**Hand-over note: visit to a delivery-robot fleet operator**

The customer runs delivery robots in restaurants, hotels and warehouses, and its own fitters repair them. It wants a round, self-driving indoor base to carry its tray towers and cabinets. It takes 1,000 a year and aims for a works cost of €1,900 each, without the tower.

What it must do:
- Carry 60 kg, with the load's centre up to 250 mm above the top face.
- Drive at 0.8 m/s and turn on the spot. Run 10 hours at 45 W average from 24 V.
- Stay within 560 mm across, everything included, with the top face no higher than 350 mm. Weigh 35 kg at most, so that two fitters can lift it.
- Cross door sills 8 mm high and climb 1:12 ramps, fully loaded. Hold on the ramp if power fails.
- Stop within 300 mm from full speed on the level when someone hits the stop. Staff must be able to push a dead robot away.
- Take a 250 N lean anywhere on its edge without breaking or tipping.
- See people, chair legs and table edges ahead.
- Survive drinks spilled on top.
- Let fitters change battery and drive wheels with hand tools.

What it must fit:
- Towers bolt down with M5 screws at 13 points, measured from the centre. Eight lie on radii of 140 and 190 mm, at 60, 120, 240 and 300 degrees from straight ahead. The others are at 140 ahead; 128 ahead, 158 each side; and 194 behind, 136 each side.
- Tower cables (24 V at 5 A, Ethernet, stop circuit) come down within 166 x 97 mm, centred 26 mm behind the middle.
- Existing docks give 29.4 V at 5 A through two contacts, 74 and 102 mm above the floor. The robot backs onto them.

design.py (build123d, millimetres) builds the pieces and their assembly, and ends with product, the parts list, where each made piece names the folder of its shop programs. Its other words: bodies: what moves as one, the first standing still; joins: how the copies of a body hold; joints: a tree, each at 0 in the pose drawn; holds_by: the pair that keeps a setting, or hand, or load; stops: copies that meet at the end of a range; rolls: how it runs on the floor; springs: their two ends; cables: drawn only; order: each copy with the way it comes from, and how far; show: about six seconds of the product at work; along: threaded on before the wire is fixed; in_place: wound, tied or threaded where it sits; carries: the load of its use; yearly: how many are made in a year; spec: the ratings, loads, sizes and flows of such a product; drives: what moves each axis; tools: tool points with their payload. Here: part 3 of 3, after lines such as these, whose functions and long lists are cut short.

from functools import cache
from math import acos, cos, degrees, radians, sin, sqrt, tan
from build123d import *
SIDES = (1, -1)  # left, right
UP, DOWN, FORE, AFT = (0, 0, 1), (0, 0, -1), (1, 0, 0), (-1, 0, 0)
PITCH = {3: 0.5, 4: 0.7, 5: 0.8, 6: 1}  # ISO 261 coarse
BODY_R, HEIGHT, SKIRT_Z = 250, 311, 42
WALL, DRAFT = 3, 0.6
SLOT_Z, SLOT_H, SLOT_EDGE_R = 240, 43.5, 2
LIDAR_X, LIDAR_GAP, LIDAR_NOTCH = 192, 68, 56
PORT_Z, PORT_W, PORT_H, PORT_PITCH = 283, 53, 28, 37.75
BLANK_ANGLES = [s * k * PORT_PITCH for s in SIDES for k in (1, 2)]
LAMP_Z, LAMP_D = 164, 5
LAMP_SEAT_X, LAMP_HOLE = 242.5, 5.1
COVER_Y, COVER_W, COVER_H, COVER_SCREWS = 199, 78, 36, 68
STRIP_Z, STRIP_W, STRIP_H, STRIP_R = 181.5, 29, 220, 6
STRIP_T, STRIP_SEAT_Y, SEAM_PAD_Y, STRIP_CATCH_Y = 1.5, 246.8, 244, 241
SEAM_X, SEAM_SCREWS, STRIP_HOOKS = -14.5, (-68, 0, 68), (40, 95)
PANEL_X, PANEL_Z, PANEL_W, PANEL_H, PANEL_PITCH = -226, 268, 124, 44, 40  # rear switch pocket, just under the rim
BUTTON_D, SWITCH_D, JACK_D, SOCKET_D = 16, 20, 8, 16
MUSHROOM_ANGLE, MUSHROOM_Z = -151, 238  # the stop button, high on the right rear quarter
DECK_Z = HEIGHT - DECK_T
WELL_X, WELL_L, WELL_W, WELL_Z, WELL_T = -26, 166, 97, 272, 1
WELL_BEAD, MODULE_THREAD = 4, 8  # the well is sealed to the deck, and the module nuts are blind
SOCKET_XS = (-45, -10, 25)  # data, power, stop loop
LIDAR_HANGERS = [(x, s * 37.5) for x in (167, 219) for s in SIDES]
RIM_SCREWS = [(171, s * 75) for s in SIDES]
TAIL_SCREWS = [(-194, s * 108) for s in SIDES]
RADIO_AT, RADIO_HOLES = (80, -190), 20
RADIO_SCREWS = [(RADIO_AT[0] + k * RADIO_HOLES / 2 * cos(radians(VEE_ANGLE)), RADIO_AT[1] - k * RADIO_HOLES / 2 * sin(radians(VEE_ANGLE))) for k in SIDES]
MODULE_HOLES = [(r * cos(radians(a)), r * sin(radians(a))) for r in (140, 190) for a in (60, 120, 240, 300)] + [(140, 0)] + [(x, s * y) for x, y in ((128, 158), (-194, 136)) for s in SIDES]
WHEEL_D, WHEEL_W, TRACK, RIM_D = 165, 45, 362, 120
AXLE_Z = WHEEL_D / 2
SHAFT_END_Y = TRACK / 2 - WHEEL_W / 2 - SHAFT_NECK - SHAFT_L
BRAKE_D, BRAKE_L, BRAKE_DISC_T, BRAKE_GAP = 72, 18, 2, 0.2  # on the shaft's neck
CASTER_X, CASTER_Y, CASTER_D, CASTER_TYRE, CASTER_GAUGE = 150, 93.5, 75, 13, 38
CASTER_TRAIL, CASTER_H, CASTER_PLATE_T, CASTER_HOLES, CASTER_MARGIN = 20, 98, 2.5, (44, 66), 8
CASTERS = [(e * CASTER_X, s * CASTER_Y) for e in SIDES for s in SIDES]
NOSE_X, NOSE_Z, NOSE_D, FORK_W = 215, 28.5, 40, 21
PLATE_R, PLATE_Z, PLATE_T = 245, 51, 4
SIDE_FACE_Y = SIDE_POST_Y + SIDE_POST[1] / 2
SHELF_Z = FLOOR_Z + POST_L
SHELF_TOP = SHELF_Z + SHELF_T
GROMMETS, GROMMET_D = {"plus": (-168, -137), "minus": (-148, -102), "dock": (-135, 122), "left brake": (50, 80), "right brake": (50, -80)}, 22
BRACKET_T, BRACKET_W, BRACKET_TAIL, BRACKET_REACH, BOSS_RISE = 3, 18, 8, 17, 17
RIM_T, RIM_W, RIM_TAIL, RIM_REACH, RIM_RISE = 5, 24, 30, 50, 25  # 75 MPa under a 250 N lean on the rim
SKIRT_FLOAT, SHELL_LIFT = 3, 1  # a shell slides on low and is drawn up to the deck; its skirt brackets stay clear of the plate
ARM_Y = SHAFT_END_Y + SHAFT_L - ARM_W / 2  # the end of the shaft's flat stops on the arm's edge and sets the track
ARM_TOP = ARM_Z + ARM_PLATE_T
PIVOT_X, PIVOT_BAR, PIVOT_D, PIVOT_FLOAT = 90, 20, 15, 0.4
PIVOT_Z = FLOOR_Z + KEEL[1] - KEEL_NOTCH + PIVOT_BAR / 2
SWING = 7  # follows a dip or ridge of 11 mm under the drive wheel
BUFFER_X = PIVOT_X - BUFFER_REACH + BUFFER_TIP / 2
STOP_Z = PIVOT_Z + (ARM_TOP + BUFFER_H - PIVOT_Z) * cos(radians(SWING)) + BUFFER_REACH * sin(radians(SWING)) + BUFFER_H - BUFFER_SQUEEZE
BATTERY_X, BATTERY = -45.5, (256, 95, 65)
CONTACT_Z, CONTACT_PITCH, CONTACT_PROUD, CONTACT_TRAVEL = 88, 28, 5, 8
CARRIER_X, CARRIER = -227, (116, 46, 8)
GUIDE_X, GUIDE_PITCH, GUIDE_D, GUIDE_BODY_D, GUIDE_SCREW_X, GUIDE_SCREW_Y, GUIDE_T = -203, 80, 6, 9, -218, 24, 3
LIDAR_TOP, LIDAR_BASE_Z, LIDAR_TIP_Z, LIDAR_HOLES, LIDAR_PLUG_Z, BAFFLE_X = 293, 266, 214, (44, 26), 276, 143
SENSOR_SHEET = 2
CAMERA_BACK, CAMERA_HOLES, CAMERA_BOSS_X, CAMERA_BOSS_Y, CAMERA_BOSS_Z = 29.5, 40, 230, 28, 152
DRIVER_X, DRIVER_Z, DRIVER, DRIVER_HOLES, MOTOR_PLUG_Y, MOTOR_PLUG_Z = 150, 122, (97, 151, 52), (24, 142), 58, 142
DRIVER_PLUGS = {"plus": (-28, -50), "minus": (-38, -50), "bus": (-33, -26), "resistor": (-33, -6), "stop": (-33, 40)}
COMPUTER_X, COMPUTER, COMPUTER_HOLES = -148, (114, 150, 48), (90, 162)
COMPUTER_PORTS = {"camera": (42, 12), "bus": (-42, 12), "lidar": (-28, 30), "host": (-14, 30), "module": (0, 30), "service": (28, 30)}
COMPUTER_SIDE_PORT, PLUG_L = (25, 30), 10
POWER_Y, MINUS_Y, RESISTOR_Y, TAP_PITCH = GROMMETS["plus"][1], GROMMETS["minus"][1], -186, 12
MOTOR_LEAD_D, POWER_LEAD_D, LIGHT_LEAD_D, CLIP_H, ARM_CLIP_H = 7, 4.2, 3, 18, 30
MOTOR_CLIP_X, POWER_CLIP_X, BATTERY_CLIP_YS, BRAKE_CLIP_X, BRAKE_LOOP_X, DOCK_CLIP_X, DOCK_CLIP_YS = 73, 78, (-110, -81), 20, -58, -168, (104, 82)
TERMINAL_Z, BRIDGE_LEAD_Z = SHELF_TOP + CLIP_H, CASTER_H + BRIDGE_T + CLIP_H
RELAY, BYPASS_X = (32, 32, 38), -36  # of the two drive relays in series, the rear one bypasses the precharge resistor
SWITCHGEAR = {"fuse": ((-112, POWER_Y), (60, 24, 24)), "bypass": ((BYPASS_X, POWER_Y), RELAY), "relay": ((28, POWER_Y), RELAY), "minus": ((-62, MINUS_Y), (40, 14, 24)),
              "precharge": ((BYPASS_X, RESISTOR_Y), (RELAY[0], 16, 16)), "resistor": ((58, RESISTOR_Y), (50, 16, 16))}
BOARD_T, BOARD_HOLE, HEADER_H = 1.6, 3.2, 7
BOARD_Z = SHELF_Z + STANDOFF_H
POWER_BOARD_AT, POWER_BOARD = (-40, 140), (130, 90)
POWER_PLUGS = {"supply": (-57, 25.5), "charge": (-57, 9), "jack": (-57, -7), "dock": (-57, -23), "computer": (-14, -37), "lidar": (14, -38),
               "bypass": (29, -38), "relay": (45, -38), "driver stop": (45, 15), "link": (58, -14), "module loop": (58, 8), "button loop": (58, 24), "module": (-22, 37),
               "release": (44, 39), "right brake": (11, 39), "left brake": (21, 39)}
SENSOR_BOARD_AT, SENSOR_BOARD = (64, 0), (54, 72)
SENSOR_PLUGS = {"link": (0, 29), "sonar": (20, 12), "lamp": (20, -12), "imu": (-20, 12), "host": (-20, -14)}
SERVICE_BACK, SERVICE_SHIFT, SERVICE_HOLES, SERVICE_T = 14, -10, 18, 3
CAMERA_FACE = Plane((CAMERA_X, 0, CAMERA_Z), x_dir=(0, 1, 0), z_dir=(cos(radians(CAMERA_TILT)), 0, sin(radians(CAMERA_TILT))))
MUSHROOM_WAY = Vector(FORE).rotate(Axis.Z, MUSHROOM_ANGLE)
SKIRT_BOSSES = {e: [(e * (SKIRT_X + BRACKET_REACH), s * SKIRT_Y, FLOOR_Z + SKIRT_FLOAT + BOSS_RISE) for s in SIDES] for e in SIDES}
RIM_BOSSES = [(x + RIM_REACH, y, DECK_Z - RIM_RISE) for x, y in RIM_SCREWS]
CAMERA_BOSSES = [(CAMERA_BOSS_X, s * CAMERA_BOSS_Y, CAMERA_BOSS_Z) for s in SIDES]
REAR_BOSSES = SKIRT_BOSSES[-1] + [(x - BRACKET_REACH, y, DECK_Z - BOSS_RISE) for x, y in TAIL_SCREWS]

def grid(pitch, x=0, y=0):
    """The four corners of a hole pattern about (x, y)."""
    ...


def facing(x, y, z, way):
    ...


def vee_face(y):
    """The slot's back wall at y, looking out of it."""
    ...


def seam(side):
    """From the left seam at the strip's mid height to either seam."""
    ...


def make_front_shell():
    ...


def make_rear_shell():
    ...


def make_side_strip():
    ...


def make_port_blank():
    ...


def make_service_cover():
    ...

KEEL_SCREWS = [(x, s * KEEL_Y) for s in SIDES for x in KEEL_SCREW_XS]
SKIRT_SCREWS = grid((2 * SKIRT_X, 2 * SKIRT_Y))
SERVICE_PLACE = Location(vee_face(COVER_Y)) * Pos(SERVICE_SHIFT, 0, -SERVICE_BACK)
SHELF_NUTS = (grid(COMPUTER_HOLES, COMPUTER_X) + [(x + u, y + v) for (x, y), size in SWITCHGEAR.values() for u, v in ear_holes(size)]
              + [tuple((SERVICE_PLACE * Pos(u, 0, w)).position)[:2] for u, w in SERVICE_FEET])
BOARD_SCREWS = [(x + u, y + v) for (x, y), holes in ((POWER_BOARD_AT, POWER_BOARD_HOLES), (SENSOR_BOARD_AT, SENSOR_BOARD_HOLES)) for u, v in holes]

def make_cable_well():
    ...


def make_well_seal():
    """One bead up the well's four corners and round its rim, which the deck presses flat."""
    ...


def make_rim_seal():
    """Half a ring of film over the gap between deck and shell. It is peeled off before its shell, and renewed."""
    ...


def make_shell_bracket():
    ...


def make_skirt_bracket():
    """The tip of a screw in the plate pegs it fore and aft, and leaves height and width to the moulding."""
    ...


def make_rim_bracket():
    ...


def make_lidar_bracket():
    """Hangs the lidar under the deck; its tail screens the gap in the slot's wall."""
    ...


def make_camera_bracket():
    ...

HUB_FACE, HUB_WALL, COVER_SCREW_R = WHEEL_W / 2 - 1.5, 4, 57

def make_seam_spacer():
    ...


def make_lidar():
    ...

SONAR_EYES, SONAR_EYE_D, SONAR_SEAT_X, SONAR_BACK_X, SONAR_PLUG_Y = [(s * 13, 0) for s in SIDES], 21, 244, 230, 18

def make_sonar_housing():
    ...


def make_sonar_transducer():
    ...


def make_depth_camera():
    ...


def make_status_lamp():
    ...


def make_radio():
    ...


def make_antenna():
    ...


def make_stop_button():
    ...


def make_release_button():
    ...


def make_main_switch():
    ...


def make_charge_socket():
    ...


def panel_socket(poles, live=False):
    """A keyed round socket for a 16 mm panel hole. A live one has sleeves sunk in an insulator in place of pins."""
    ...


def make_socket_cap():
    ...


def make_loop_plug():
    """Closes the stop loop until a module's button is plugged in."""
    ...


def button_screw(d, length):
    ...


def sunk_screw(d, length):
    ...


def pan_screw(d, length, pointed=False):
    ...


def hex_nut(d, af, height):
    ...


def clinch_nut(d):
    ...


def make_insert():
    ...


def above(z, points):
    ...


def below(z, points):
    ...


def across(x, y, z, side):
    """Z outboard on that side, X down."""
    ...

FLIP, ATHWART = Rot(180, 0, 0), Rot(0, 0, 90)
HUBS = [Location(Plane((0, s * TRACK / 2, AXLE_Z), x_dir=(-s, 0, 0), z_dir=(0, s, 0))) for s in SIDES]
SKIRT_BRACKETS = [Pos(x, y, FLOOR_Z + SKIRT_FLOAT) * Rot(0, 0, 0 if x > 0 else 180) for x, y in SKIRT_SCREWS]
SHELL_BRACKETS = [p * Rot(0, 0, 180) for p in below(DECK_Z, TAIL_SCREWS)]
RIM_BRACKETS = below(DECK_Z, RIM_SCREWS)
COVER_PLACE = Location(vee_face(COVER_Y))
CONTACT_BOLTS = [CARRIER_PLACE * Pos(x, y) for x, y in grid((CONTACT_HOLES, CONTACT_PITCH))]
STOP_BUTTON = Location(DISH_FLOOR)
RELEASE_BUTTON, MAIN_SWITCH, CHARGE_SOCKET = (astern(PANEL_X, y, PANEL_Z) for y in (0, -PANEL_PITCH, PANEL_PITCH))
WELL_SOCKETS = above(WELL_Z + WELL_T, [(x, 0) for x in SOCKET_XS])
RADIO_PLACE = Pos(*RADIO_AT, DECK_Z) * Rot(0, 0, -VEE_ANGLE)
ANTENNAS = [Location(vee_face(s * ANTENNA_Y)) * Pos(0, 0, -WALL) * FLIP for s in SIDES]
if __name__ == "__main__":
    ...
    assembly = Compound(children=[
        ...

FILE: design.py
        *[p * sunk_screw(4, 10) for p in above(HEIGHT, LIDAR_HANGERS + RADIO_SCREWS + RIM_SCREWS + TAIL_SCREWS)],  # Hanger screw
        Pos(WELL_X, 0, WELL_Z) * make_cable_well(),  # Cable well-1
        Pos(WELL_X, 0, WELL_Z) * make_well_seal(),  # Well seal-1
        WELL_SOCKETS[0] * panel_socket(8),  # Data socket-1
        WELL_SOCKETS[1] * panel_socket(2, live=True),  # Power socket-1
        WELL_SOCKETS[2] * panel_socket(4),  # Stop loop socket-1
        WELL_SOCKETS[2] * make_loop_plug(),  # Loop plug-1
        *[p * make_socket_cap() for p in WELL_SOCKETS[:2]],  # Socket cap
        *[p * FLIP * hex_nut(SOCKET_D, 19, 3) for p in [*(s * Pos(0, 0, -WELL_T) for s in WELL_SOCKETS), SERVICE_PLACE * Pos(0, 0, -SERVICE_T), *(b * Pos(0, 0, -WALL) for b in (STOP_BUTTON, RELEASE_BUTTON))]],  # Panel nut

        Pos(LIDAR_X, 0, LIDAR_TOP) * make_lidar_bracket(),  # Lidar bracket-1
        *[p * clinch_nut(4) for p in below(DECK_Z - SENSOR_SHEET, LIDAR_HANGERS)],  # Hanger nut
        Pos(LIDAR_X, 0, LIDAR_TOP) * make_lidar(),  # Lidar-1
        *[p * button_screw(3, 8) for p in above(LIDAR_TOP + SENSOR_SHEET, grid(LIDAR_HOLES, LIDAR_X))],  # Lidar screw
        RADIO_PLACE * make_radio(),  # Radio-1

        Location() * make_front_shell(),  # Front shell-1
        *[Pos(0, 0, PORT_Z) * Rot(0, 0, a) * make_port_blank() for a in BLANK_ANGLES],  # Port blank
        Pos(0, 0, PORT_Z) * make_sonar_housing(),  # Ultrasonic sensor-1
        *[facing(SONAR_SEAT_X, y, PORT_Z, FORE) * make_sonar_transducer() for y, _ in SONAR_EYES],  # Ultrasonic transducer
        Location(CAMERA_FACE) * make_depth_camera(),  # Depth camera-1
        Location() * make_camera_bracket(),  # Camera bracket-1
        *[Location(CAMERA_FACE) * Pos(s * CAMERA_HOLES / 2, 0, -CAMERA_BACK - SENSOR_SHEET) * FLIP * button_screw(3, 8) for s in SIDES],  # Camera screw
        facing(LAMP_SEAT_X - 1, 0, LAMP_Z, FORE) * make_status_lamp(),  # Status lamp-1
        *[p * make_antenna() for p in ANTENNAS],  # Antenna
        COVER_PLACE * make_service_cover(),  # Service cover-1
        *[COVER_PLACE * Pos(s * COVER_SCREWS / 2, 0, -WALL) * make_insert() for s in SIDES],  # Cover insert
        *[COVER_PLACE * Pos(s * COVER_SCREWS / 2, 0, -WALL / 2) * button_screw(3, 6) for s in SIDES],  # Cover screw

        Location() * make_rear_shell(),  # Rear shell-1
        STOP_BUTTON * make_stop_button(),  # Stop button-1
        RELEASE_BUTTON * make_release_button(),  # Release button-1
        MAIN_SWITCH * make_main_switch(),  # Main switch-1
        MAIN_SWITCH * Pos(0, 0, -WALL) * FLIP * hex_nut(SWITCH_D, 24, 3),  # Switch nut-1
        CHARGE_SOCKET * make_charge_socket(),  # Charge socket-1
        CHARGE_SOCKET * Pos(0, 0, -WALL) * FLIP * hex_nut(JACK_D, 13, 4),  # Socket nut-1
        *[p * make_rim_bracket() for p in RIM_BRACKETS],  # Rim bracket
        *[p * make_shell_bracket() for p in SHELL_BRACKETS],  # Shell bracket
        *[p * make_skirt_bracket() for p in SKIRT_BRACKETS],  # Skirt bracket
        *[p * Pos(0, 0, BRACKET_T) * clinch_nut(4) for p in SHELL_BRACKETS],  # Bracket nut
        *[facing(x, y, z, AFT if x > 0 else FORE) * Pos(0, 0, SENSOR_SHEET if z == CAMERA_BOSS_Z else BRACKET_T) * pan_screw(3.5, 13, True) for x, y, z in SKIRT_BOSSES[1] + CAMERA_BOSSES + REAR_BOSSES],  # Boss screw
        *[facing(x - RIM_T, y, z, AFT) * pan_screw(3.5, 16, True) for x, y, z in RIM_BOSSES],  # Rim screw
        *[p * button_screw(4, 12) for p in below(PLATE_Z, SKIRT_SCREWS)],  # Skirt screw
        *[across(SEAM_X, SIDE_FACE_Y, STRIP_Z + z, s) * make_seam_spacer() for s in SIDES for z in SEAM_SCREWS],  # Seam spacer
        *[across(SEAM_X, STRIP_SEAT_Y, STRIP_Z + z, s) * sunk_screw(3, 6) for s in SIDES for z in SEAM_SCREWS],  # Seam screw
        *[seam(s) * make_side_strip() for s in SIDES],  # Side strip
        *[Pos(0, 0, HEIGHT) * Rot(0, 0, a) * make_rim_seal() for a in (0, 180)],  # Rim seal
    ])


# ---- The product ----

def copies(name, last, first=1):
    return [f"{name}-{k}" for k in range(first, last + 1)]


def share(name, each, n):
    """The nth lot of so many copies."""
    return copies(name, n * each, (n - 1) * each + 1)


def put(names, way=UP, travel=30):
    return {"put": [names] if isinstance(names, str) else names, "from": list(way), "travel": travel}


def group(name, first, *steps):
    return {"group": name, "steps": [{"put": [first] if isinstance(first, str) else first}, *steps]}


def pressed(names, host):
    return [[name, host, "press"] for name in names]


def thread(d, start, end, male=False, pitch=None):
    return {"male": male, "d": d, "pitch": pitch or PITCH[d], "from": list(start), "to": list(end)}


def bought(name, material, finish, grams, **more):
    return {"bought": name, "material": material, "finish": finish, "grams": grams, **more}


def spot(place, x=0, y=0, z=0):
    return tuple((place * Pos(x, y, z)).position)


def lead(d, colour, *corners, starts_on="frame", carried=3):
    """A cable along straight runs, with every corner rounded to four diameters where there is room. Its first points are carried by the body that it starts on."""
    points = [Vector(c) for c in corners]
    runs = [b - a for a, b in zip(points, points[1:])]
    room = [run.length * (0.95 if k in (0, len(runs) - 1) else 0.48) for k, run in enumerate(runs)]
    ways = [run.normalized() for run in runs]
    path = [(points[0], ways[0])]
    for k, corner in enumerate(points[1:-1]):
        cut = min(4 * d * tan(radians(ways[k].get_angle(ways[k + 1])) / 2), room[k], room[k + 1])
        path += [(corner - ways[k] * cut, ways[k]), (corner + ways[k + 1] * cut, ways[k + 1])]
    path.append((points[-1], ways[-1]))
    return {"d": d, "finish": f"{colour} rubber", "through": [[starts_on if k < carried else "frame", list(p), list(w)] for k, (p, w) in enumerate(path)]}


def header(at, plugs, name, lane, shift=0):
    """Out of a plug on a board, and up to the lane that its cable runs in."""
    x, y = at[0] + plugs[name][0], at[1] + plugs[name][1] + shift
    return [(x, y, BOARD_Z + BOARD_T + HEADER_H), (x, y, lane)]


def power_plug(name, lane, shift=0):
    return header(POWER_BOARD_AT, POWER_PLUGS, name, lane, shift)


def sensor_plug(name, lane):
    return header(SENSOR_BOARD_AT, SENSOR_PLUGS, name, lane)


def driver_plug(name, lane):
    x, y = DRIVER_PLUGS[name]
    return [(DRIVER_X + x, y, lane), (DRIVER_X + x, y, DRIVER_Z + DRIVER[2] + PLUG_L)]


def computer_port(name):
    y, z = COMPUTER_PORTS[name]
    return COMPUTER_X + COMPUTER[0] / 2 + PLUG_L, y, SHELF_TOP + z


def computer_side(side):
    x, z = COMPUTER_X + COMPUTER_SIDE_PORT[0], SHELF_TOP + COMPUTER_SIDE_PORT[1]
    return [(x, side * (COMPUTER[1] / 2 + PLUG_L + reach), z) for reach in (18, 0)]


def terminal(kind, end):
    """The heavy rear (-1) or front (1) terminal of a fuse holder, relay or block."""
    (x, y), size = SWITCHGEAR[kind]
    return x + end * (size[0] + PLUG_L) / 2, y, TERMINAL_Z


def top_terminal(kind, end, lane):
    """Down from a cable's lane to the light rear (-1) or front (1) terminal, or to both (0)."""
    (x, y), size = SWITCHGEAR[kind]
    return [(x + end * TAP_PITCH / 2, y, z) for z in (lane, SHELF_TOP + size[2] + PLUG_L / 2)]


def grommet(name, start, end, dx=0, dy=0):
    return [(GROMMETS[name][0] + dx, GROMMETS[name][1] + dy, z) for z in (start, end)]


def brake_lead(hand, side, lane, *corners):
    """Away from the tyre into a clip on the arm, round a loop that rolls with the swing, and from a clip under the shelf up through it."""
    start = spot(HUBS[side < 0], 0, BRAKE_D / 2, -HUB_FACE - BRAKE_L + 2)
    name, low, high = f"{hand} brake", ARM_TOP + ARM_CLIP_H, SHELF_Z - CLIP_H
    y = GROMMETS[name][1]
    return [start, (0, start[1], low), (0, y, low), (BRAKE_LOOP_X, y, low), (BRAKE_LOOP_X, y, high), *grommet(name, high, lane), *[(x, y, lane) for x, y in corners], *power_plug(name, lane)[::-1]]


def battery_lead(pole, y, aft, aside):
    """From the battery's plug round the corner of its box to a clip on the rear bridge, and up through the shelf."""
    corners = [(BATTERY_X - BATTERY[0] / 2 - PLUG_L, y), (aft, y), (aft, aside), (GROMMETS[pole][0], aside)]
    return [*[(*corner, BRIDGE_LEAD_Z) for corner in corners], *grommet(pole, BRIDGE_LEAD_Z, TERMINAL_Z)]


def dock_lead(n, reach, lane, shift):
    """From a ring terminal through its clip on the rear bridge to the power board."""
    clipped = [(x, DOCK_CLIP_YS[n], BRIDGE_LEAD_Z) for x in (GUIDE_X, GROMMETS["dock"][0] + 2 * shift)]
    return [spot(CONTACT_BOLTS[n], 14, 0, -2), spot(CONTACT_BOLTS[n], reach, 0, -2), *clipped, *grommet("dock", SHELF_Z - CLIP_H, lane, 2 * shift, 2 * shift), *power_plug("dock", lane, shift)[::-1]]


def panel_lead(start, x, y):
    """Forward from the switch pocket and then aside, an elbow that lets the rear shell come 100 mm off."""
    return [start, (x, start[1], PANEL_Z), (x, y, PANEL_Z)]


def precharge_lead(end):
    x = BYPASS_X + end * (RELAY[0] + PLUG_L / 2) / 2
    return [(x, POWER_Y - 4.5, TERMINAL_Z), (x, RESISTOR_Y + 4.5, RESISTOR_TAIL[2])]


def well_socket(n, lane):
    return [(SOCKET_XS[n], 0, lane), spot(WELL_SOCKETS[n], z=-14)]


RESISTOR_TAIL = (*terminal("resistor", 1)[:2], SHELF_TOP + SWITCHGEAR["resistor"][1][2] / 2)
HANDS = [("left", 1, 1), ("right", -1, 2)]
CORNERS = ["front left", "front right", "rear left", "rear right"]
HUB_MOTOR = "6.5 inch servo hub motor 24 V 280 W, 10 N m, with tyre, Hall sensors, 4096-count encoder and spring-applied 6 N m brake of 10 W"
CASTER = "twin-wheel swivel caster 75 mm, plate fixing, 50 kg"
SONAR = "twin ultrasonic range sensor 40 kHz 5 V 0.1 W, snap-in"
MOTOR_FIXED = ["Motor shaft", "Motor stator", "Motor winding", "Encoder board", "Brake magnet"]
MOTOR_TURNING = ["Motor hub", "Motor rotor", "Motor cover", "Encoder ring", "Brake disc", "Tyre"]
WHITE, BLACK = "#f4f4f4 plastic", "black paint"
STEEL, SHEET_STEEL, TURNING_STEEL, BAR_ALLOY, SHEET_ALLOY = "mild steel S235", "steel DC01", "free-cutting steel 11SMnPb30", "aluminium 6061-T6", "aluminium 5052-H32"
MADE = [
    ("ABS", WHITE, ["Front shell", "Rear shell", "Side strip", "Port blank", "Service cover"]),
    (STEEL, "#f4f4f4 paint", ["Deck", "Deck rib"]),
    ("structural steel S355", BLACK, ["Bottom plate"]),
    (STEEL, BLACK, ["Caster bridge"]),
    (STEEL, "zinc steel", ["Arm plate", "Arm cheek", "Pivot tube", "Caster pad", "Stop bracket", "Contact bracket", "Shell bracket", "Skirt bracket", "Rim bracket"]),
    (SHEET_STEEL, BLACK, ["Cable well", "Nose fork"]),
    (SHEET_ALLOY, "aluminium", ["Shelf", "Battery box", "Battery lid", "Camera bracket", "Service bracket", "Driver bracket"]),
    (SHEET_ALLOY, BLACK, ["Lidar bracket"]),
    (BAR_ALLOY, "aluminium", ["Post", "Keel bar", "Side post", "Bridge pillar", "Shaft clamp"]),
    (TURNING_STEEL, "zinc steel", ["Pivot axle", "Guide pin"]),
    (TURNING_STEEL, "blackened steel", ["Nose pin"]),
    ("spring steel", "blackened steel", ["Contact spring", "Arm spring"]),
    ("acetal (POM)", "black plastic", ["Contact carrier", "Contact backer"]),
    ("brass C260", "nickel", ["Contact strip"]),
    ("foam", "black rubber", ["Battery pad"]),
    ("PC", "black plastic", ["Battery liner"]),
    ("FR4", "green plastic", ["Power board", "Sensor board"]),  # coated after soldering, with the plugs masked
]
STANDARD = {  # screws of frame, casters and suspension that have no lock nut go in with medium thread locker
    "CLINCH M4": ["Box nut", "Guide nut", "Shelf nut", "Tab nut", "Hanger nut", "Bracket nut", "Driver nut"], "CLINCH M5": ["Caster nut"],
    "STANDOFF M3x10": ["Board standoff"], "STANDOFF M4x10": ["Inertial standoff"], "INSERT M3x4": ["Cover insert"],
    "ISO7380 M3x6": ["Cover screw"], "ISO7380 M3x8": ["Lidar screw", "Camera screw"], "ISO7380 M3x10": ["Hub screw"], "ISO7380 M3x16": ["Contact screw"],
    "ISO7380 M4x6": ["Fork screw"], "ISO7380 M4x8": ["Box screw", "Shelf screw", "Inertial screw"], "ISO7380 M4x10": ["Stop screw", "Guide screw"], "ISO7380 M4x12": ["Post screw", "Skirt screw"], "ISO7380 M4x25": ["Tab screw"],
    "ISO7380 M5x10": ["Caster screw"], "ISO7380 M5x12": ["Pillar screw"], "ISO7380 M5x16": ["Bridge screw"],
    "ISO4762 M4x8": ["Driver screw"], "ISO4762 M5x16": ["Keel screw"], "ISO4762 M5x35": ["Clamp screw"], "ISO4762 M6x12": ["Driver bracket screw"], "ISO4762 M6x35": ["Pivot screw"],
    "ISO4026 M6x25": ["Post stud"], "ISO2338 4x16": ["Clamp dowel"],
    "ISO10642 M3x6": ["Seam screw"], "ISO10642 M4x10": ["Hanger screw"], "ISO10642 M4x12": ["Deck screw"], "ISO7045 M3x6": ["Board screw"], "TAPPING 3.5x13": ["Boss screw"], "TAPPING 3.5x16": ["Rim screw"],
    "ISO10511 M3": ["Contact nut"], "ISO7040 M5": ["Bridge nut"], "DIN137 M3": ["Contact washer"], "ISO4035 M8x1": ["Socket nut"],
    "DIN6799 5": ["Nose clip", "Guide clip"], "DIN6799 12": ["Pivot clip"],
    "JACK 5.5x2.1": ["Charge socket"],
}
BRIGHT_SCREWS = ["Deck screw", "Hanger screw", "Cover screw", "Seam screw", "Contact screw"]
PANEL_THREAD = [thread(SOCKET_D, (0, 0, 0), (0, 0, -10), True, 1)]
SOCKET_THREADS = [*PANEL_THREAD, thread(SOCKET_D, (0, 0, 1.5), (0, 0, 6), True, 1)]
CAP_THREAD = [thread(SOCKET_D, (0, 0, 2), (0, 0, 6), pitch=1)]


def fit_caster(n):
    return [put([f"Caster {part}-{n}" for part in ("plate", "body", "wheels")], DOWN, 60), put(share("Caster screw", 4, n), DOWN, 110)]


def rocker(hand, s, n):
    """Welded, then drilled and reamed in one jig, so that the dowels stand square to the pivot."""
    return group(f"{hand} arm", f"Arm plate-{n}", put(share("Arm cheek", 2, n), UP, 60), put(f"Pivot tube-{n}", (0, s, 0), 60), put(f"Caster pad-{n}", DOWN, 60),
                 put([*share("Caster nut", 4, n), f"Buffer-{n + 4}"]), put(share("Clamp dowel", 2, n), DOWN),
                 put(f"Pivot bush-{2 * n - 1}", (0, 1, 0), 12), put(f"Pivot bush-{2 * n}", (0, -1, 0), 12), put(f"Arm cable clip-{n}"), *fit_caster(n))


def fit_stop(hand, n):
    """With the arm's tail down on its buffer, the bracket has only 4 mm of the spring to press."""
    return [put(f"Arm spring-{n}"), group(f"{hand} stop", f"Stop bracket-{n}", put(f"Buffer-{n + 2}", DOWN, 110)), put(f"@{hand} stop", UP, 120), put(share("Stop screw", 2, n), DOWN, 60)]


def fit_motor(hand, s, n):
    """The chassis lies on its deck, so that the shaft rests on the arm and the clamp drops onto its dowels."""
    parts = [f"{name}-{n}" for name in MOTOR_FIXED + MOTOR_TURNING] + share("Hub bearing inner", 2, n) + share("Hub bearing outer", 2, n)
    return [group(f"{hand} motor", parts, put(share("Hub screw", 6, n), (0, -s, 0), 15)), *[put(names, DOWN, 170) for names in (f"@{hand} motor", f"Shaft clamp-{n}", share("Clamp screw", 4, n))]]


def fit_shell(name, end):
    return {"put": [name], "path": [[0, 0, -SHELL_LIFT], [end * 260, 0, 0]]}


product = {
    "name": "Round delivery robot chassis",
    "yearly": 1000,
    "pieces": {
        **{name: {"folder": name.lower().replace(" ", "_"), "material": material, "finish": finish} for material, finish, names in MADE for name in names},
        **{name: {"bought": size, **({"finish": "zinc steel"} if name in BRIGHT_SCREWS else {})} for size, names in STANDARD.items() for name in names},
        "Tyre": bought(HUB_MOTOR, "rubber", "black rubber", 470),
        "Motor hub": bought(HUB_MOTOR, "aluminium", BLACK, 400, threads=[thread(3, spot(Rot(0, 0, a), COVER_SCREW_R, 0, HUB_WALL - HUB_FACE), spot(Rot(0, 0, a), COVER_SCREW_R, 0, HUB_WALL - HUB_FACE + 9)) for a in range(0, 360, 60)]),
        "Motor cover": bought(HUB_MOTOR, "aluminium", BLACK, 140),
        "Motor rotor": bought(HUB_MOTOR, "steel", "steel", 330),
        "Motor stator": bought(HUB_MOTOR, "steel", "steel", 600),
        "Motor winding": bought(HUB_MOTOR, "copper", "copper", 310),
        "Motor shaft": bought(HUB_MOTOR, "steel", "steel", 115),
        "Brake magnet": bought(HUB_MOTOR, "steel", BLACK, 400),
        "Brake disc": bought(HUB_MOTOR, "steel", "steel", 55),
        "Encoder board": bought(HUB_MOTOR, "FR4", "green plastic", 6),
        "Encoder ring": bought(HUB_MOTOR, "ferrite", "dark grey plastic", 8),
        "Hub bearing inner": bought(HUB_MOTOR, "bearing steel 100Cr6", "steel", 10),  # 6002-2RS
        "Hub bearing outer": bought(HUB_MOTOR, "bearing steel 100Cr6", "steel", 22),
        "Caster plate": bought(CASTER, "steel", "zinc steel", 140),
        "Caster body": bought(CASTER, "PA6", "black plastic", 70),
        "Caster wheels": bought(CASTER, "PA6", "black rubber", 110),
        "Nose wheel": bought("polyurethane-tyred roller 40 x 17, bore 6", "PA6", "black rubber", 30),
        "Pivot bush": bought("flanged PTFE-lined bronze bush 15 x 17 x 9", "phosphor bronze", "bronze", 5),
        "Buffer": bought("rubber buffer 15 x 15, 70 Shore A, with M4 stud", "rubber", "black rubber", 5, threads=[thread(4, (0, 0, 0), (0, 0, -6), True)]),
        "Grommet": bought("rubber grommet for a 22 mm hole", "rubber", "black rubber", 2),
        "Motor cable clip": bought("self-adhesive clip 19 x 19 for a 7 mm cable", "PA6", "black plastic", 1),
        "Power cable clip": bought("self-adhesive stand-off clip 19 x 19 for a 4 mm cable", "PA6", "black plastic", 1),
        "Light cable clip": bought("self-adhesive stand-off clip 19 x 19 for a 3 mm cable", "PA6", "black plastic", 1),
        "Arm cable clip": bought("tall self-adhesive stand-off clip 19 x 19 for a 3 mm cable", "PA6", "black plastic", 1.4),
        "Module nut": bought("blind self-clinching nut M5", "steel", "blackened steel", 2, threads=[thread(5, (0, 0, -0.9), (0, 0, MODULE_THREAD))]),
        "Seam spacer": bought("hexagon spacer M3 x 6, male-female", "brass", "brass", 1.3, threads=[thread(3, (0, 0, 0), (0, 0, -6), True), thread(3, (0, 0, 6), (0, 0, 1))]),
        "Battery": bought("lithium-ion battery pack 24 V 25 Ah in a rigid case, with 40 A common-port protection board (BMS), thermistor and XT90 plug", "lithium cells", "blue plastic", 3500),
        "Motor driver": bought("two-channel servo driver 15-60 V, 20 A a channel, CAN, isolated 24 V stop input, braking chopper", "aluminium", BLACK, 450),
        "Computer": bought("fanless navigation computer 12 V 15 W", "aluminium", "dark grey paint", 850),
        "Inertial unit": bought("six-axis inertial sensor 5 V 0.2 W", "aluminium", "red paint", 30),
        "Main fuse": bought("bolt-down fuse holder 32 V with 40 A, 10 A and 7.5 A fuses", "PA6", "black plastic", 50),
        "Drive relay": bought("power relay 24 V 60 A with mirror contact, coil 24 V 1.8 W", "PA6", "black plastic", 60),
        "Precharge resistor": bought("aluminium-housed precharge resistor 22 ohm 25 W", "aluminium", "aluminium", 20),
        "Minus terminal block": bought("terminal block 60 A", "PA6", "grey plastic", 35),
        "Braking resistor": bought("aluminium-housed braking resistor 5 ohm 50 W", "aluminium", "aluminium", 35),
        "Lidar": bought("single-plane lidar 905 nm, 270 degrees, 25 m, 12 V 3 W", "PC", "black plastic", 180, threads=[thread(3, (x, y, 0), (x, y, -8)) for x, y in grid(LIDAR_HOLES)]),
        "Depth camera": bought("structured-light depth camera, USB 5 V 2 W", "aluminium", "black plastic", 45, threads=[thread(3, (s * CAMERA_HOLES / 2, 0, -CAMERA_BACK), (s * CAMERA_HOLES / 2, 0, 8 - CAMERA_BACK)) for s in SIDES]),
        "Ultrasonic sensor": bought(SONAR, "ABS", "black plastic", 14),
        "Ultrasonic transducer": bought(SONAR, "aluminium", "#606060 paint", 2),
        "Radio": bought("Wi-Fi and 4G modem, USB 5 V 2 W", "aluminium", BLACK, 50, threads=[thread(4, (s * RADIO_HOLES / 2, 0, 0), (s * RADIO_HOLES / 2, 0, -8)) for s in SIDES]),
        "Antenna": bought("self-adhesive flexible antenna 60 x 16", "PET", "black plastic", 2),
        "Status lamp": {"bought": "LED 5", "finish": "#dcdcdc plastic"},
        "Stop button": bought("latching emergency stop switch 16 mm with 40 mm mushroom head, normally closed, 24 V 3 A", "PC", "red plastic", 25, threads=PANEL_THREAD),
        "Release button": bought("momentary push switch 16 mm, two changeover contacts, 24 V 3 A", "PA6", "black plastic", 10, threads=PANEL_THREAD),
        "Main switch": bought("round rocker switch 20 mm, 24 V 16 A", "PA6", "black plastic", 8, threads=[thread(SWITCH_D, (0, 0, 0), (0, 0, -12), True, 1)]),
        "Data socket": bought("sealed Ethernet panel socket IP67, 8 poles, 16 mm hole", "brass", "nickel", 16, threads=SOCKET_THREADS),
        "Power socket": bought("sealed panel socket IP67, 2 female contacts, 7 A, 16 mm hole", "zinc", "nickel", 12, threads=SOCKET_THREADS),
        "Stop loop socket": bought("sealed panel socket IP67, 4 poles, 16 mm hole", "zinc", "nickel", 12, threads=SOCKET_THREADS),
        "Loop plug": bought("sealed bridging plug IP67, 4 poles", "zinc", BLACK, 14, threads=CAP_THREAD),
        "Socket cap": bought("screw-on sealing cap M16 x 1", "PA6", "black plastic", 2, threads=CAP_THREAD),
        "Well seal": bought("neutral-cure silicone sealant, 4 mm bead", "silicone", "black rubber", 5),
        "Rim seal": bought("die-cut self-adhesive polyester film 0.2 mm, half ring", "PET", WHITE, 1.5),
        "Service socket": bought("USB panel socket, 5 poles, 16 mm hole", "brass", "nickel", 16, threads=PANEL_THREAD),
        "Panel nut": bought("panel nut M16 x 1", "brass", "nickel", 3, threads=[thread(SOCKET_D, (0, 0, 0), (0, 0, 3), pitch=1)]),
        "Switch nut": bought("panel nut M20 x 1", "PA6", "black plastic", 1, threads=[thread(SWITCH_D, (0, 0, 0), (0, 0, 3), pitch=1)]),
        "Ring terminal": bought("crimp ring terminal 3.2 mm", "copper", "tin", 1),
    },
    "bodies": {
        "frame": ["Bottom plate-1"],
        **{f"{hand} {body}": [f"{name}-{n}" for name in single] + more for hand, s, n in HANDS for body, single, more in (
            ("arm", ["Arm plate", "Pivot tube", "Caster pad", "Caster plate", "Shaft clamp", "Arm cable clip", *MOTOR_FIXED],
             [copy for name in ("Arm cheek", "Pivot bush", "Clamp dowel", "Hub bearing inner") for copy in share(name, 2, n)] + share("Clamp screw", 4, n)
             + [f"Buffer-{n + 4}"] + share("Caster nut", 4, n) + share("Caster screw", 4, n)),
            ("wheel", MOTOR_TURNING, share("Hub bearing outer", 2, n) + share("Hub screw", 6, n)))},
        **{f"{corner} caster": [f"Caster body-{n}"] for n, corner in enumerate(CORNERS, 1)},
        **{f"{corner} caster wheels": [f"Caster wheels-{n}"] for n, corner in enumerate(CORNERS, 1)},
        "nose wheel": ["Nose wheel-1"],
        "tail wheel": ["Nose wheel-2"],
        "contacts": ["Contact carrier-1", *copies("Contact backer", 2), *copies("Contact strip", 2), *copies("Contact screw", 4), *copies("Contact washer", 4), *copies("Contact nut", 4), *copies("Ring terminal", 2)],
    },
    "joins": [
        *[[cheek, f"{web}-{n}", "weld"] for web in ("Arm plate", "Pivot tube", "Caster pad") for n in (1, 2) for cheek in share("Arm cheek", 2, n)],  # MIG
        *[[rib, "Deck-1", "weld"] for rib in copies("Deck rib", 2)],  # short TIG stitches, clamped flat in a fixture
        *[join for n in (1, 2) for join in pressed(share("Pivot bush", 2, n), f"Pivot tube-{n}") + pressed(share("Clamp dowel", 2, n), f"Arm plate-{n}")],
        # Self-clinching nuts and standoffs hold by the sheet that flows into their groove, and not by interference
        *pressed(share("Caster nut", 8, 2), "Caster bridge-1"), *pressed(copies("Driver nut", 4), "Driver bracket-1"),
        *[join for n in (1, 2) for join in pressed(share("Caster nut", 4, n), f"Caster pad-{n}")],
        *pressed(copies("Box nut", 6), "Battery box-1"), *pressed(copies("Guide nut", 2), "Contact bracket-1"),
        *pressed(copies("Shelf nut", len(SHELF_NUTS)) + copies("Tab nut", 2) + copies("Inertial standoff", 2) + copies("Board standoff", len(BOARD_SCREWS)), "Shelf-1"),
        *pressed(copies("Module nut", len(MODULE_HOLES)), "Deck-1"), *pressed(copies("Hanger nut", 4), "Lidar bracket-1"),
        *[[nut, bracket, "press"] for nut, bracket in zip(copies("Bracket nut", 2), copies("Shell bracket", 2))],
        *pressed(copies("Cover insert", 2), "Front shell-1"),  # knurled and melted in
        *[[name, "Front shell-1", "snap"] for name in copies("Port blank", 4) + ["Ultrasonic sensor-1"]],
        *[[name, "Rear shell-1", "snap"] for name in copies("Side strip", 2)],
        *[[name, "Front shell-1", "glue"] for name in copies("Antenna", 2) + ["Status lamp-1"]],
        *[[clip, host, "glue"] for host, clips in (
            ("Battery box-1", copies("Motor cable clip", 2)), ("Arm plate-1", ["Arm cable clip-1"]), ("Arm plate-2", ["Arm cable clip-2"]),
            ("Shelf-1", copies("Power cable clip", 2) + copies("Light cable clip", 4, 3)), ("Caster bridge-1", copies("Power cable clip", 4, 3) + copies("Light cable clip", 2))) for clip in clips],
        ["Well seal-1", "Cable well-1", "glue"], ["Well seal-1", "Deck-1", "glue"],
        *[[f"Rim seal-{n}", host, "glue"] for n, shell in enumerate(("Front shell-1", "Rear shell-1"), 1) for host in ("Deck-1", shell)],
        ["Battery pad-1", "Battery box-1", "glue"], ["Battery pad-2", "Battery lid-1", "glue"], ["Battery liner-1", "Shelf-1", "glue"],
    ],
    "joints": [
        *[joint for hand, s, n in HANDS for joint in (
            # The rocker stands on its tyre and its caster, so the floor sets its angle; below 0 the drive wheel follows a dip.
            {"name": f"{hand} suspension", "type": "hinge", "on": "frame", "moves": f"{hand} arm", "at": [PIVOT_X, s * ARM_Y, PIVOT_Z], "axis": [0, 1, 0], "range": [-SWING, SWING], "holds_by": "load"},
            {"name": f"{hand} drive", "type": "hinge", "on": f"{hand} arm", "moves": f"{hand} wheel", "at": [0, s * TRACK / 2, AXLE_Z], "axis": [0, 1, 0]})],
        *[joint for corner, (x, y), host in zip(CORNERS, CASTERS, ("left arm", "right arm", "frame", "frame")) for joint in (
            {"name": f"{corner} swivel", "type": "hinge", "on": host, "moves": f"{corner} caster", "at": [x, y, CASTER_H - 12], "axis": [0, 0, 1]},
            {"name": f"{corner} axle", "type": "hinge", "on": f"{corner} caster", "moves": f"{corner} caster wheels", "at": [x - CASTER_TRAIL, y, CASTER_D / 2], "axis": [0, 1, 0]})],
        {"name": "nose axle", "type": "hinge", "on": "frame", "moves": "nose wheel", "at": [NOSE_X, 0, NOSE_Z], "axis": [0, 1, 0]},
        {"name": "tail axle", "type": "hinge", "on": "frame", "moves": "tail wheel", "at": [-NOSE_X, 0, NOSE_Z], "axis": [0, 1, 0]},
        {"name": "docking", "type": "slide", "on": "frame", "moves": "contacts", "at": [CARRIER_X, 0, CONTACT_Z], "axis": [1, 0, 0], "range": [0, CONTACT_TRAVEL]},
    ],
    "stops": [
        *[{"joint": f"{hand} suspension", "at": end, "between": pair} for hand, s, n in HANDS for end, pair in ((-SWING, [f"Arm plate-{n}", f"Buffer-{n}"]), (SWING, [f"Buffer-{n + 4}", f"Buffer-{n + 2}"]))],
        {"joint": "docking", "at": 0, "between": ["Contact carrier-1", "Guide clip-1"]},
        {"joint": "docking", "at": CONTACT_TRAVEL, "between": ["Contact carrier-1", "Guide pin-1"]},
    ],
    "springs": [
        *[{"copy": f"Arm spring-{n}", "from": [f"{hand} arm", [BUFFER_X, s * ARM_Y, ARM_TOP]], "to": ["frame", [BUFFER_X, s * ARM_Y, STOP_Z]]} for hand, s, n in HANDS],
        *[{"copy": f"Contact spring-{n}", "from": ["frame", [GUIDE_X, s * GUIDE_PITCH / 2, CONTACT_Z]], "to": ["contacts", [CARRIER_X, s * GUIDE_PITCH / 2, CONTACT_Z]]} for hand, s, n in HANDS],
    ],
    "drives": [{"joint": f"{hand} drive", "by": [f"Motor stator-{n}", f"Motor rotor-{n}"], "rated": 10, "peak": 17, "speed": 556, "brake": True} for hand, s, n in HANDS],  # 0.8 m/s; a 1:12 ramp, laden, takes half of each brake's 6 N m
    # The driver ramps at 0.5 m/s2 and the brakes give 1.6; with the payload's centre 300 mm above the deck a pair of casters lifts from 2.0, or 1.8 in reverse.
    "rolls": {"along": [1, 0, 0], "wheels": [[f"{hand} drive", f"Tyre-{n}"] for hand, s, n in HANDS] + [[f"{corner} axle", f"Caster wheels-{n}"] for n, corner in enumerate(CORNERS, 1)]},
    "tools": [{"on": "Deck-1", "at": [0, 0, HEIGHT], "payload_kg": 60}],
    "carries": [{"on": ["Deck-1"], "newtons": 590}],
    # Rails, all
    #   24 V drive, 40 A peak: battery, 40 A fuse, two drive relays in series, motor driver, minus block (4 mm2). Above 31 V the driver's chopper burns what the pack refuses in the braking resistor.
    #     The front relay closes first and charges the driver through the precharge resistor, with 1.3 A at most; the rear one bypasses that resistor once the driver reports its voltage.
    #   24 V control, 8 A: 10 A fuse, main switch, power board; from there 5 A to the module's socket (1.5 mm2), and 1.2 A at most to the stop loop, fused at 2 A.
    #     Each brake takes 0.42 A to lift; after 0.3 s the sensor board chops that to half, which holds it open.
    #   12 V, 3 A: power board to computer and lidar. 5 V, 1 A: power board to sensor board, and on to ultrasonic sensor, inertial unit and lamp.
    #   Charge, 29.4 V: 5 A from the dock strips or 2 A from the charge socket, each through a diode on the power board, then the fuse holder's 7.5 A fuse (1.5 mm2).
    # The power board's four inlets take unlike plugs: supply JST NV (10 A), battery charge Mini-Fit Jr (9 A), charge socket 3-pole JST XH (3 A), dock JST VH (10 A).
    # Each hub motor has one cable to its driver channel, with three phases, Hall sensors and encoder, and one from its brake to the power board.
    # Camera and radio run on the computer's USB, the driver on its CAN, the lidar on its Ethernet.
    # The stop loop runs through the stop button and the loop plug, or a module's button in its place. It feeds both brakes, both relay coils and the driver's 24 V stop input, so all drop at once when it opens.
    # The sensor board reads the loop and the relays' mirror contacts. It keeps relays and brakes dropped until the operator restarts, and for good if a contact has welded.
    # The release button springs back. While held, for pushing by hand, it cuts the drive, and lifts the brakes through the stop loop, also when switched off.
    # With a flat pack, a 24 V supply in the charge socket feeds it through a diode of its own on the power board; a transistor there parts that socket from the pack while the button is held.
    # Under 23 V the sensor board parks the robot and turns the 12 V off, which keeps a reserve for the release; a pack that has cut out wakes from the charge socket.
    # Leads are cut to length. Under the shelf each is sleeved and clipped; the shells' leads stay above it, and unplug at the boards and units.
    "cables": [
        *[lead(MOTOR_LEAD_D, "black", (0, s * SHAFT_END_Y, AXLE_Z), (0, s * 70, AXLE_Z), (20, s * 80, 152), (60, s * MOTOR_PLUG_Y, MOTOR_PLUG_Z), (DRIVER_X - DRIVER[0] / 2 - PLUG_L, s * MOTOR_PLUG_Y, MOTOR_PLUG_Z), starts_on=f"{hand} arm") for hand, s, n in HANDS],
        lead(LIGHT_LEAD_D, "black", *brake_lead("left", 1, 252), starts_on="left arm", carried=5),
        lead(LIGHT_LEAD_D, "black", *brake_lead("right", -1, 257, (42, -30), (42, 75)), starts_on="right arm", carried=5),
        lead(POWER_LEAD_D, "red", *battery_lead("plus", -15, -208, -80), terminal("fuse", -1)),
        lead(POWER_LEAD_D, "red", terminal("fuse", 1), terminal("bypass", -1)),
        lead(POWER_LEAD_D, "red", terminal("bypass", 1), terminal("relay", -1)),
        *[lead(LIGHT_LEAD_D, "red", *precharge_lead(end)) for end in SIDES],
        lead(POWER_LEAD_D, "red", terminal("relay", 1), (122, POWER_Y, TERMINAL_Z), *driver_plug("plus", TERMINAL_Z)),
        lead(POWER_LEAD_D, "black", *battery_lead("minus", -25, -200, -60), terminal("minus", -1)),
        lead(POWER_LEAD_D, "black", terminal("minus", 1), (112, MINUS_Y, TERMINAL_Z), *driver_plug("minus", TERMINAL_Z)),
        lead(3, "red", *panel_lead(spot(MAIN_SWITCH, -4, 0, -26), -140, POWER_Y), *top_terminal("fuse", -1, PANEL_Z)),
        lead(3, "red", *panel_lead(spot(MAIN_SWITCH, 4, 0, -26), -130, 168), *power_plug("supply", PANEL_Z, 2.5)[::-1]),
        lead(3, "black", *power_plug("supply", 231, -2.5), (-33, 163, 231), (-33, -40, 231), *top_terminal("minus", 1, 231)),
        lead(3, "red", *power_plug("charge", 252, 2), *top_terminal("fuse", 1, 252)),
        lead(3, "black", *power_plug("charge", 247, -2), (-56, 80, 247), (-56, -70, 247), *top_terminal("minus", -1, 247)),
        lead(3.5, "grey", *panel_lead(spot(CHARGE_SOCKET, z=-13), -160, 133), (-160, 133, 220), *power_plug("jack", 220)[::-1]),
        lead(LIGHT_LEAD_D, "black", *dock_lead(0, 33, 210, -2), starts_on="contacts"),
        lead(LIGHT_LEAD_D, "red", *dock_lead(1, 25, 214, 2), starts_on="contacts"),
        lead(3.5, "yellow", *power_plug("button loop", 230), (-12, 174, 230), (-60, 150, 260), (-150, 110, 260), (-150, -50, MUSHROOM_Z), spot(STOP_BUTTON, z=-58), spot(STOP_BUTTON, z=-28)),

        lead(4, "grey", *panel_lead(spot(RELEASE_BUTTON, z=-28), -140, 179), *power_plug("release", PANEL_Z)[::-1]),
        lead(3, "white", RESISTOR_TAIL, (102, *RESISTOR_TAIL[1:]), (102, -30, RESISTOR_TAIL[2]), *driver_plug("resistor", 197)),
        lead(3, "yellow", *power_plug("module loop", 236), (50, 60, 236), *well_socket(2, 236)),
        lead(3.5, "yellow", *power_plug("bypass", 246), *top_terminal("bypass", 0, 246)),
        lead(3.5, "yellow", *power_plug("relay", 246), (5, -80, 246), *top_terminal("relay", 0, 246)),
        lead(2.5, "yellow", *power_plug("driver stop", 212), (60, 102, 212), *driver_plug("stop", 205)),
        lead(4.5, "grey", *power_plug("module", 226), *well_socket(1, 226)),
        lead(3.5, "grey", *power_plug("computer", 212), (-80, 111, 212), (-123, 111, 212), computer_side(1)[1]),
        lead(3.5, "black", *power_plug("lidar", LIDAR_PLUG_Z), (120, 102, LIDAR_PLUG_Z), (120, 7, LIDAR_PLUG_Z), (LIDAR_X - 30 - PLUG_L, 7, LIDAR_PLUG_Z)),
        lead(4.5, "grey", *power_plug("link", 222), *sensor_plug("link", 222)[::-1]),
        lead(5, "blue", computer_port("lidar"), (100, -28, 212), (100, -7, LIDAR_PLUG_Z), (LIDAR_X - 30 - PLUG_L, -7, LIDAR_PLUG_Z)),
        lead(5, "blue", computer_port("module"), *well_socket(0, 212)),
        lead(3.5, "black", computer_port("camera"), (100, 42, 194), (130, 61, 194), spot(Location(CAMERA_FACE), 61, 0, -19), spot(Location(CAMERA_FACE), 36 + PLUG_L, 0, -19)),
        lead(3.5, "grey", computer_port("bus"), (85, -42, 194), *driver_plug("bus", TERMINAL_Z)),
        lead(4, "black", computer_port("service"), (-45, 28, 212), (-45, 85, SLOT_Z), spot(SERVICE_PLACE, z=-70), spot(SERVICE_PLACE, z=-14)),
        lead(3.5, "black", *sensor_plug("host", 212), computer_port("host")),
        lead(3, "grey", *sensor_plug("imu", 222), (9, 8, 222), (9, 8, BOARD_Z + 18)),
        lead(3, "grey", *sensor_plug("sonar", 279), (84, 42, 279), (SONAR_BACK_X + 2.5, 42, PORT_Z), (SONAR_BACK_X + 2.5, SONAR_PLUG_Y, PORT_Z)),
        lead(1.5, "grey", *sensor_plug("lamp", 208), (207, -12, 208), (207, 0, 138), (232, 0, 138), (232, 0, LAMP_Z), (LAMP_SEAT_X - 5, 0, LAMP_Z)),
        lead(3.5, "black", spot(RADIO_PLACE, -31, 0, -8), spot(RADIO_PLACE, -80, 0, -8), (-123, -103, 290), *computer_side(-1)),
        *[lead(1.5, "black", spot(RADIO_PLACE, x, 23, -8), spot(RADIO_PLACE, x, 45, -8), spot(RADIO_PLACE, x, 45, -26), spot(p, 0, -42, 22), spot(p, z=22), spot(p, z=3)) for x, p in zip((8, -8), ANTENNAS)],
    ],
    "order": [
        {"put": ["Bottom plate-1"]},
        put(copies("Bridge pillar", 2) + copies("Keel bar", 2) + copies("Buffer", 2)), put(copies("Pillar screw", 2) + copies("Keel screw", len(KEEL_SCREWS)), DOWN),
        put(copies("Nose fork", 2), DOWN), put(copies("Fork screw", 4), DOWN, 50), put(copies("Nose wheel", 2), DOWN, 45), put(copies("Nose pin", 2), (0, -1, 0), 35), put(copies("Nose clip", 2), DOWN),
        *[rocker(*hand) for hand in HANDS],
        group("rockers", "Pivot axle-1", *[put(f"@{hand} arm", (0, s, 0), 60) for hand, s, n in HANDS], put(copies("Pivot clip", 2), UP, 80)),
        put("@rockers", UP, 130), put(copies("Pivot screw", 2), DOWN),
        *[step for hand, s, n in HANDS for step in fit_stop(hand, n)],
        group("rear casters", "Caster bridge-1", put(share("Caster nut", 8, 2) + copies("Power cable clip", 4, 3) + copies("Light cable clip", 2)), *fit_caster(3), *fit_caster(4)),
        put("@rear casters", UP, 170), put(copies("Bridge screw", 4) + copies("Pillar screw", 4, 3), UP, 120), put(copies("Bridge nut", 4), DOWN),
        group("carrier", "Contact carrier-1", put(copies("Contact backer", 2), AFT), put(copies("Contact strip", 2), AFT), put(copies("Contact screw", 4), AFT, 40), put(copies("Contact washer", 4), FORE), put(copies("Ring terminal", 2), FORE), put(copies("Contact nut", 4), FORE)),
        group("charging unit", "Contact bracket-1", put(copies("Guide nut", 2), UP, 50), put(copies("Guide pin", 2), AFT), put(copies("Guide screw", 2), FORE),
              put(copies("Contact spring", 2), AFT, 40), put("@carrier", AFT), put("Guide clip-1", (0, 1, 0), 45), put("Guide clip-2", (0, -1, 0), 45)),
        put("@charging unit", UP, 60), put(copies("Guide screw", 4, 3), DOWN, 60),
        group("driver seat", "Driver bracket-1", put(copies("Driver nut", 4), DOWN)), put("@driver seat", UP, 70), put(copies("Driver bracket screw", 2), UP, 70),
        put("Motor driver-1", UP, 70), put(copies("Driver screw", 4), UP, 70),
        put(copies("Post", 4) + copies("Side post", 2), UP, 120), put(copies("Post screw", 8), DOWN, 60), put(copies("Post stud", 4)),
        group("service port", "Service bracket-1", put("Service socket-1", vee_face(COVER_Y).z_dir), put("Panel nut-4", -vee_face(COVER_Y).z_dir)),
        group("battery box", "Battery box-1", put(copies("Box nut", 4), DOWN, 80), put(copies("Box nut", 6, 5), FORE, 270), put("Battery pad-1", AFT, 270),
              put("Motor cable clip-1", (0, 1, 0)), put("Motor cable clip-2", (0, -1, 0))),
        group("electronics", "Shelf-1", put(copies("Shelf nut", len(SHELF_NUTS)) + copies("Inertial standoff", 2) + copies("Board standoff", len(BOARD_SCREWS)), DOWN), put("Tab nut-1", (0, -1, 0)), put("Tab nut-2", (0, 1, 0)),
              put(copies("Grommet", len(GROMMETS)) + copies("Power cable clip", 2)), put(["Battery liner-1", *copies("Light cable clip", 4, 3)], DOWN), put("@battery box", DOWN), put(copies("Box screw", 4)),
              put(["Computer-1", "Inertial unit-1", "Main fuse-1", *copies("Drive relay", 2), "Precharge resistor-1", "Minus terminal block-1", "Braking resistor-1", "Power board-1", "Sensor board-1"], UP, 60), put("@service port", UP, 60),
              put(copies("Shelf screw", len(SHELF_NUTS)) + copies("Inertial screw", 2) + copies("Board screw", len(BOARD_SCREWS)), UP, 80)),
        put("@electronics", UP, 140), put("Tab screw-1", (0, 1, 0)), put("Tab screw-2", (0, -1, 0)), put(copies("Post", 8, 5), UP, 130),
        group("well", "Cable well-1", put(["Data socket-1", "Power socket-1", "Stop loop socket-1"], UP, 55), put(copies("Panel nut", 3), DOWN), put(["Loop plug-1", *copies("Socket cap", 2)], UP, 45),
              {"put": ["Well seal-1"], "in_place": "poured"}),
        group("lidar", "Lidar bracket-1", put(copies("Hanger nut", 4), DOWN, 100), put("Lidar-1", DOWN, 90), put(copies("Lidar screw", 4))),
        group("deck", "Deck-1", put(copies("Deck rib", 2), DOWN), put(copies("Module nut", len(MODULE_HOLES)) + ["Radio-1"], DOWN), put("@lidar", DOWN), put(copies("Hanger screw", 6)), put("@well", DOWN, 100)),
        put("@deck", UP, 100), put(copies("Deck screw", 8)),
        # Motors and battery go into the finished frame, and come out the same way.
        *[step for hand in HANDS for step in fit_motor(*hand)],
        put("Battery-1", AFT, 340), group("battery lid", "Battery lid-1", put("Battery pad-2", FORE)), put("@battery lid", AFT, 130), put(copies("Box screw", 6, 5), AFT, 130),
        put(copies("Seam spacer", 3), (0, 1, 0)), put(copies("Seam spacer", 6, 4), (0, -1, 0)),
        *[group(f"bracket {n}", bracket, put(f"Bracket nut-{n}", DOWN)) for n, bracket in enumerate(copies("Shell bracket", 2), 1)],
        group("camera", "Camera bracket-1", put("Depth camera-1", CAMERA_FACE.z_dir), put(copies("Camera screw", 2), -CAMERA_FACE.z_dir)),
        group("front", "Front shell-1", put(copies("Cover insert", 2), vee_face(COVER_Y).z_dir, 120),
              *[put(f"Port blank-{n}", (cos(radians(a)), sin(radians(a)), 0)) for n, a in enumerate(BLANK_ANGLES, 1)],
              put(["Ultrasonic sensor-1", *copies("Ultrasonic transducer", 2)], FORE), put(["Status lamp-1", *copies("Antenna", 2)], AFT, 260),
              {"put": ["@camera"], "path": [list(CAMERA_FACE.z_dir * -6), [-260, 0, 0]]},
              put(copies("Rim bracket", 2) + copies("Skirt bracket", 2), AFT, 230), put(copies("Boss screw", 4) + copies("Rim screw", 2), AFT, 250)),
        fit_shell("@front", 1), put(copies("Hanger screw", 8, 7)), put(copies("Skirt screw", 2), DOWN, 60),
        put("Service cover-1", vee_face(COVER_Y).z_dir, 120), put(copies("Cover screw", 2), vee_face(COVER_Y).z_dir, 120),
        group("rear", "Rear shell-1", put("Stop button-1", MUSHROOM_WAY, 60), put("Panel nut-5", -MUSHROOM_WAY, 60),
              put(["Release button-1", "Main switch-1", "Charge socket-1"], AFT, 60), put(["Panel nut-6", "Switch nut-1", "Socket nut-1"], FORE, 230),
              *[put(f"@bracket {n}", FORE, 230) for n in (1, 2)], put(copies("Skirt bracket", 4, 3), FORE, 230), put(copies("Boss screw", 8, 5), FORE, 230)),
        fit_shell("@rear", -1), put(copies("Hanger screw", 10, 9)), put(copies("Skirt screw", 4, 3), DOWN, 60),
        *[put(names, (0, s, 0)) for hand, s, n in HANDS for names in (share("Seam screw", 3, n), f"Side strip-{n}")],
        *[put(name) for name in copies("Rim seal", 2)],
    ],
    "show": [
        {"move": {"roll": 800}, "seconds": 2.4},
        {"move": {"roll": 740, **{f"{corner} swivel": 180 for corner in CORNERS}}, "seconds": 0.9},
        {"move": {"roll": 0}, "seconds": 1.8},
        {"move": {"docking": CONTACT_PROUD}, "seconds": 0.4},
        {"light": True, "seconds": 0.5},
    ],
    "spec": {"size": [500, 500, HEIGHT], "grams": 31000, "volts": 24, "watts": 45, "run_hours": 10, "loads": [
        {"on": "Deck-1", "newtons": 250, "way": DOWN, "at": [230, 0, HEIGHT]},  # someone leans on the nose
        {"on": "Deck-1", "newtons": 250, "way": DOWN, "at": [-230, 0, HEIGHT]},  # or on the tail
        {"on": "Front shell-1", "newtons": 250, "way": DOWN, "at": [BODY_R - WALL / 2, 0, HEIGHT]},  # or on the rim
        {"on": "Caster wheels-2", "newtons": 360, "way": [-0.6, 0, 0.8], "at": [CASTER_X - CASTER_TRAIL, -CASTER_Y, CASTER_D / 2]},  # a sill against one front caster, laden
        {"on": "Caster wheels-4", "newtons": 360, "way": [0, 0.4, 0.9], "at": [-CASTER_X - CASTER_TRAIL, -CASTER_Y, 0]},  # a sill, laden
        {"on": "Nose wheel-1", "newtons": 300, "way": [-0.7, 0, 0.7]},  # the same sill, head on
        {"on": "Tyre-1", "newtons": 430, "way": UP, "at": [0, TRACK / 2, 0]},  # half the laden weight, on a ridge
        {"on": "Contact strip-1", "newtons": 80, "way": FORE},  # both tyres push it onto the dock
    ]},
}
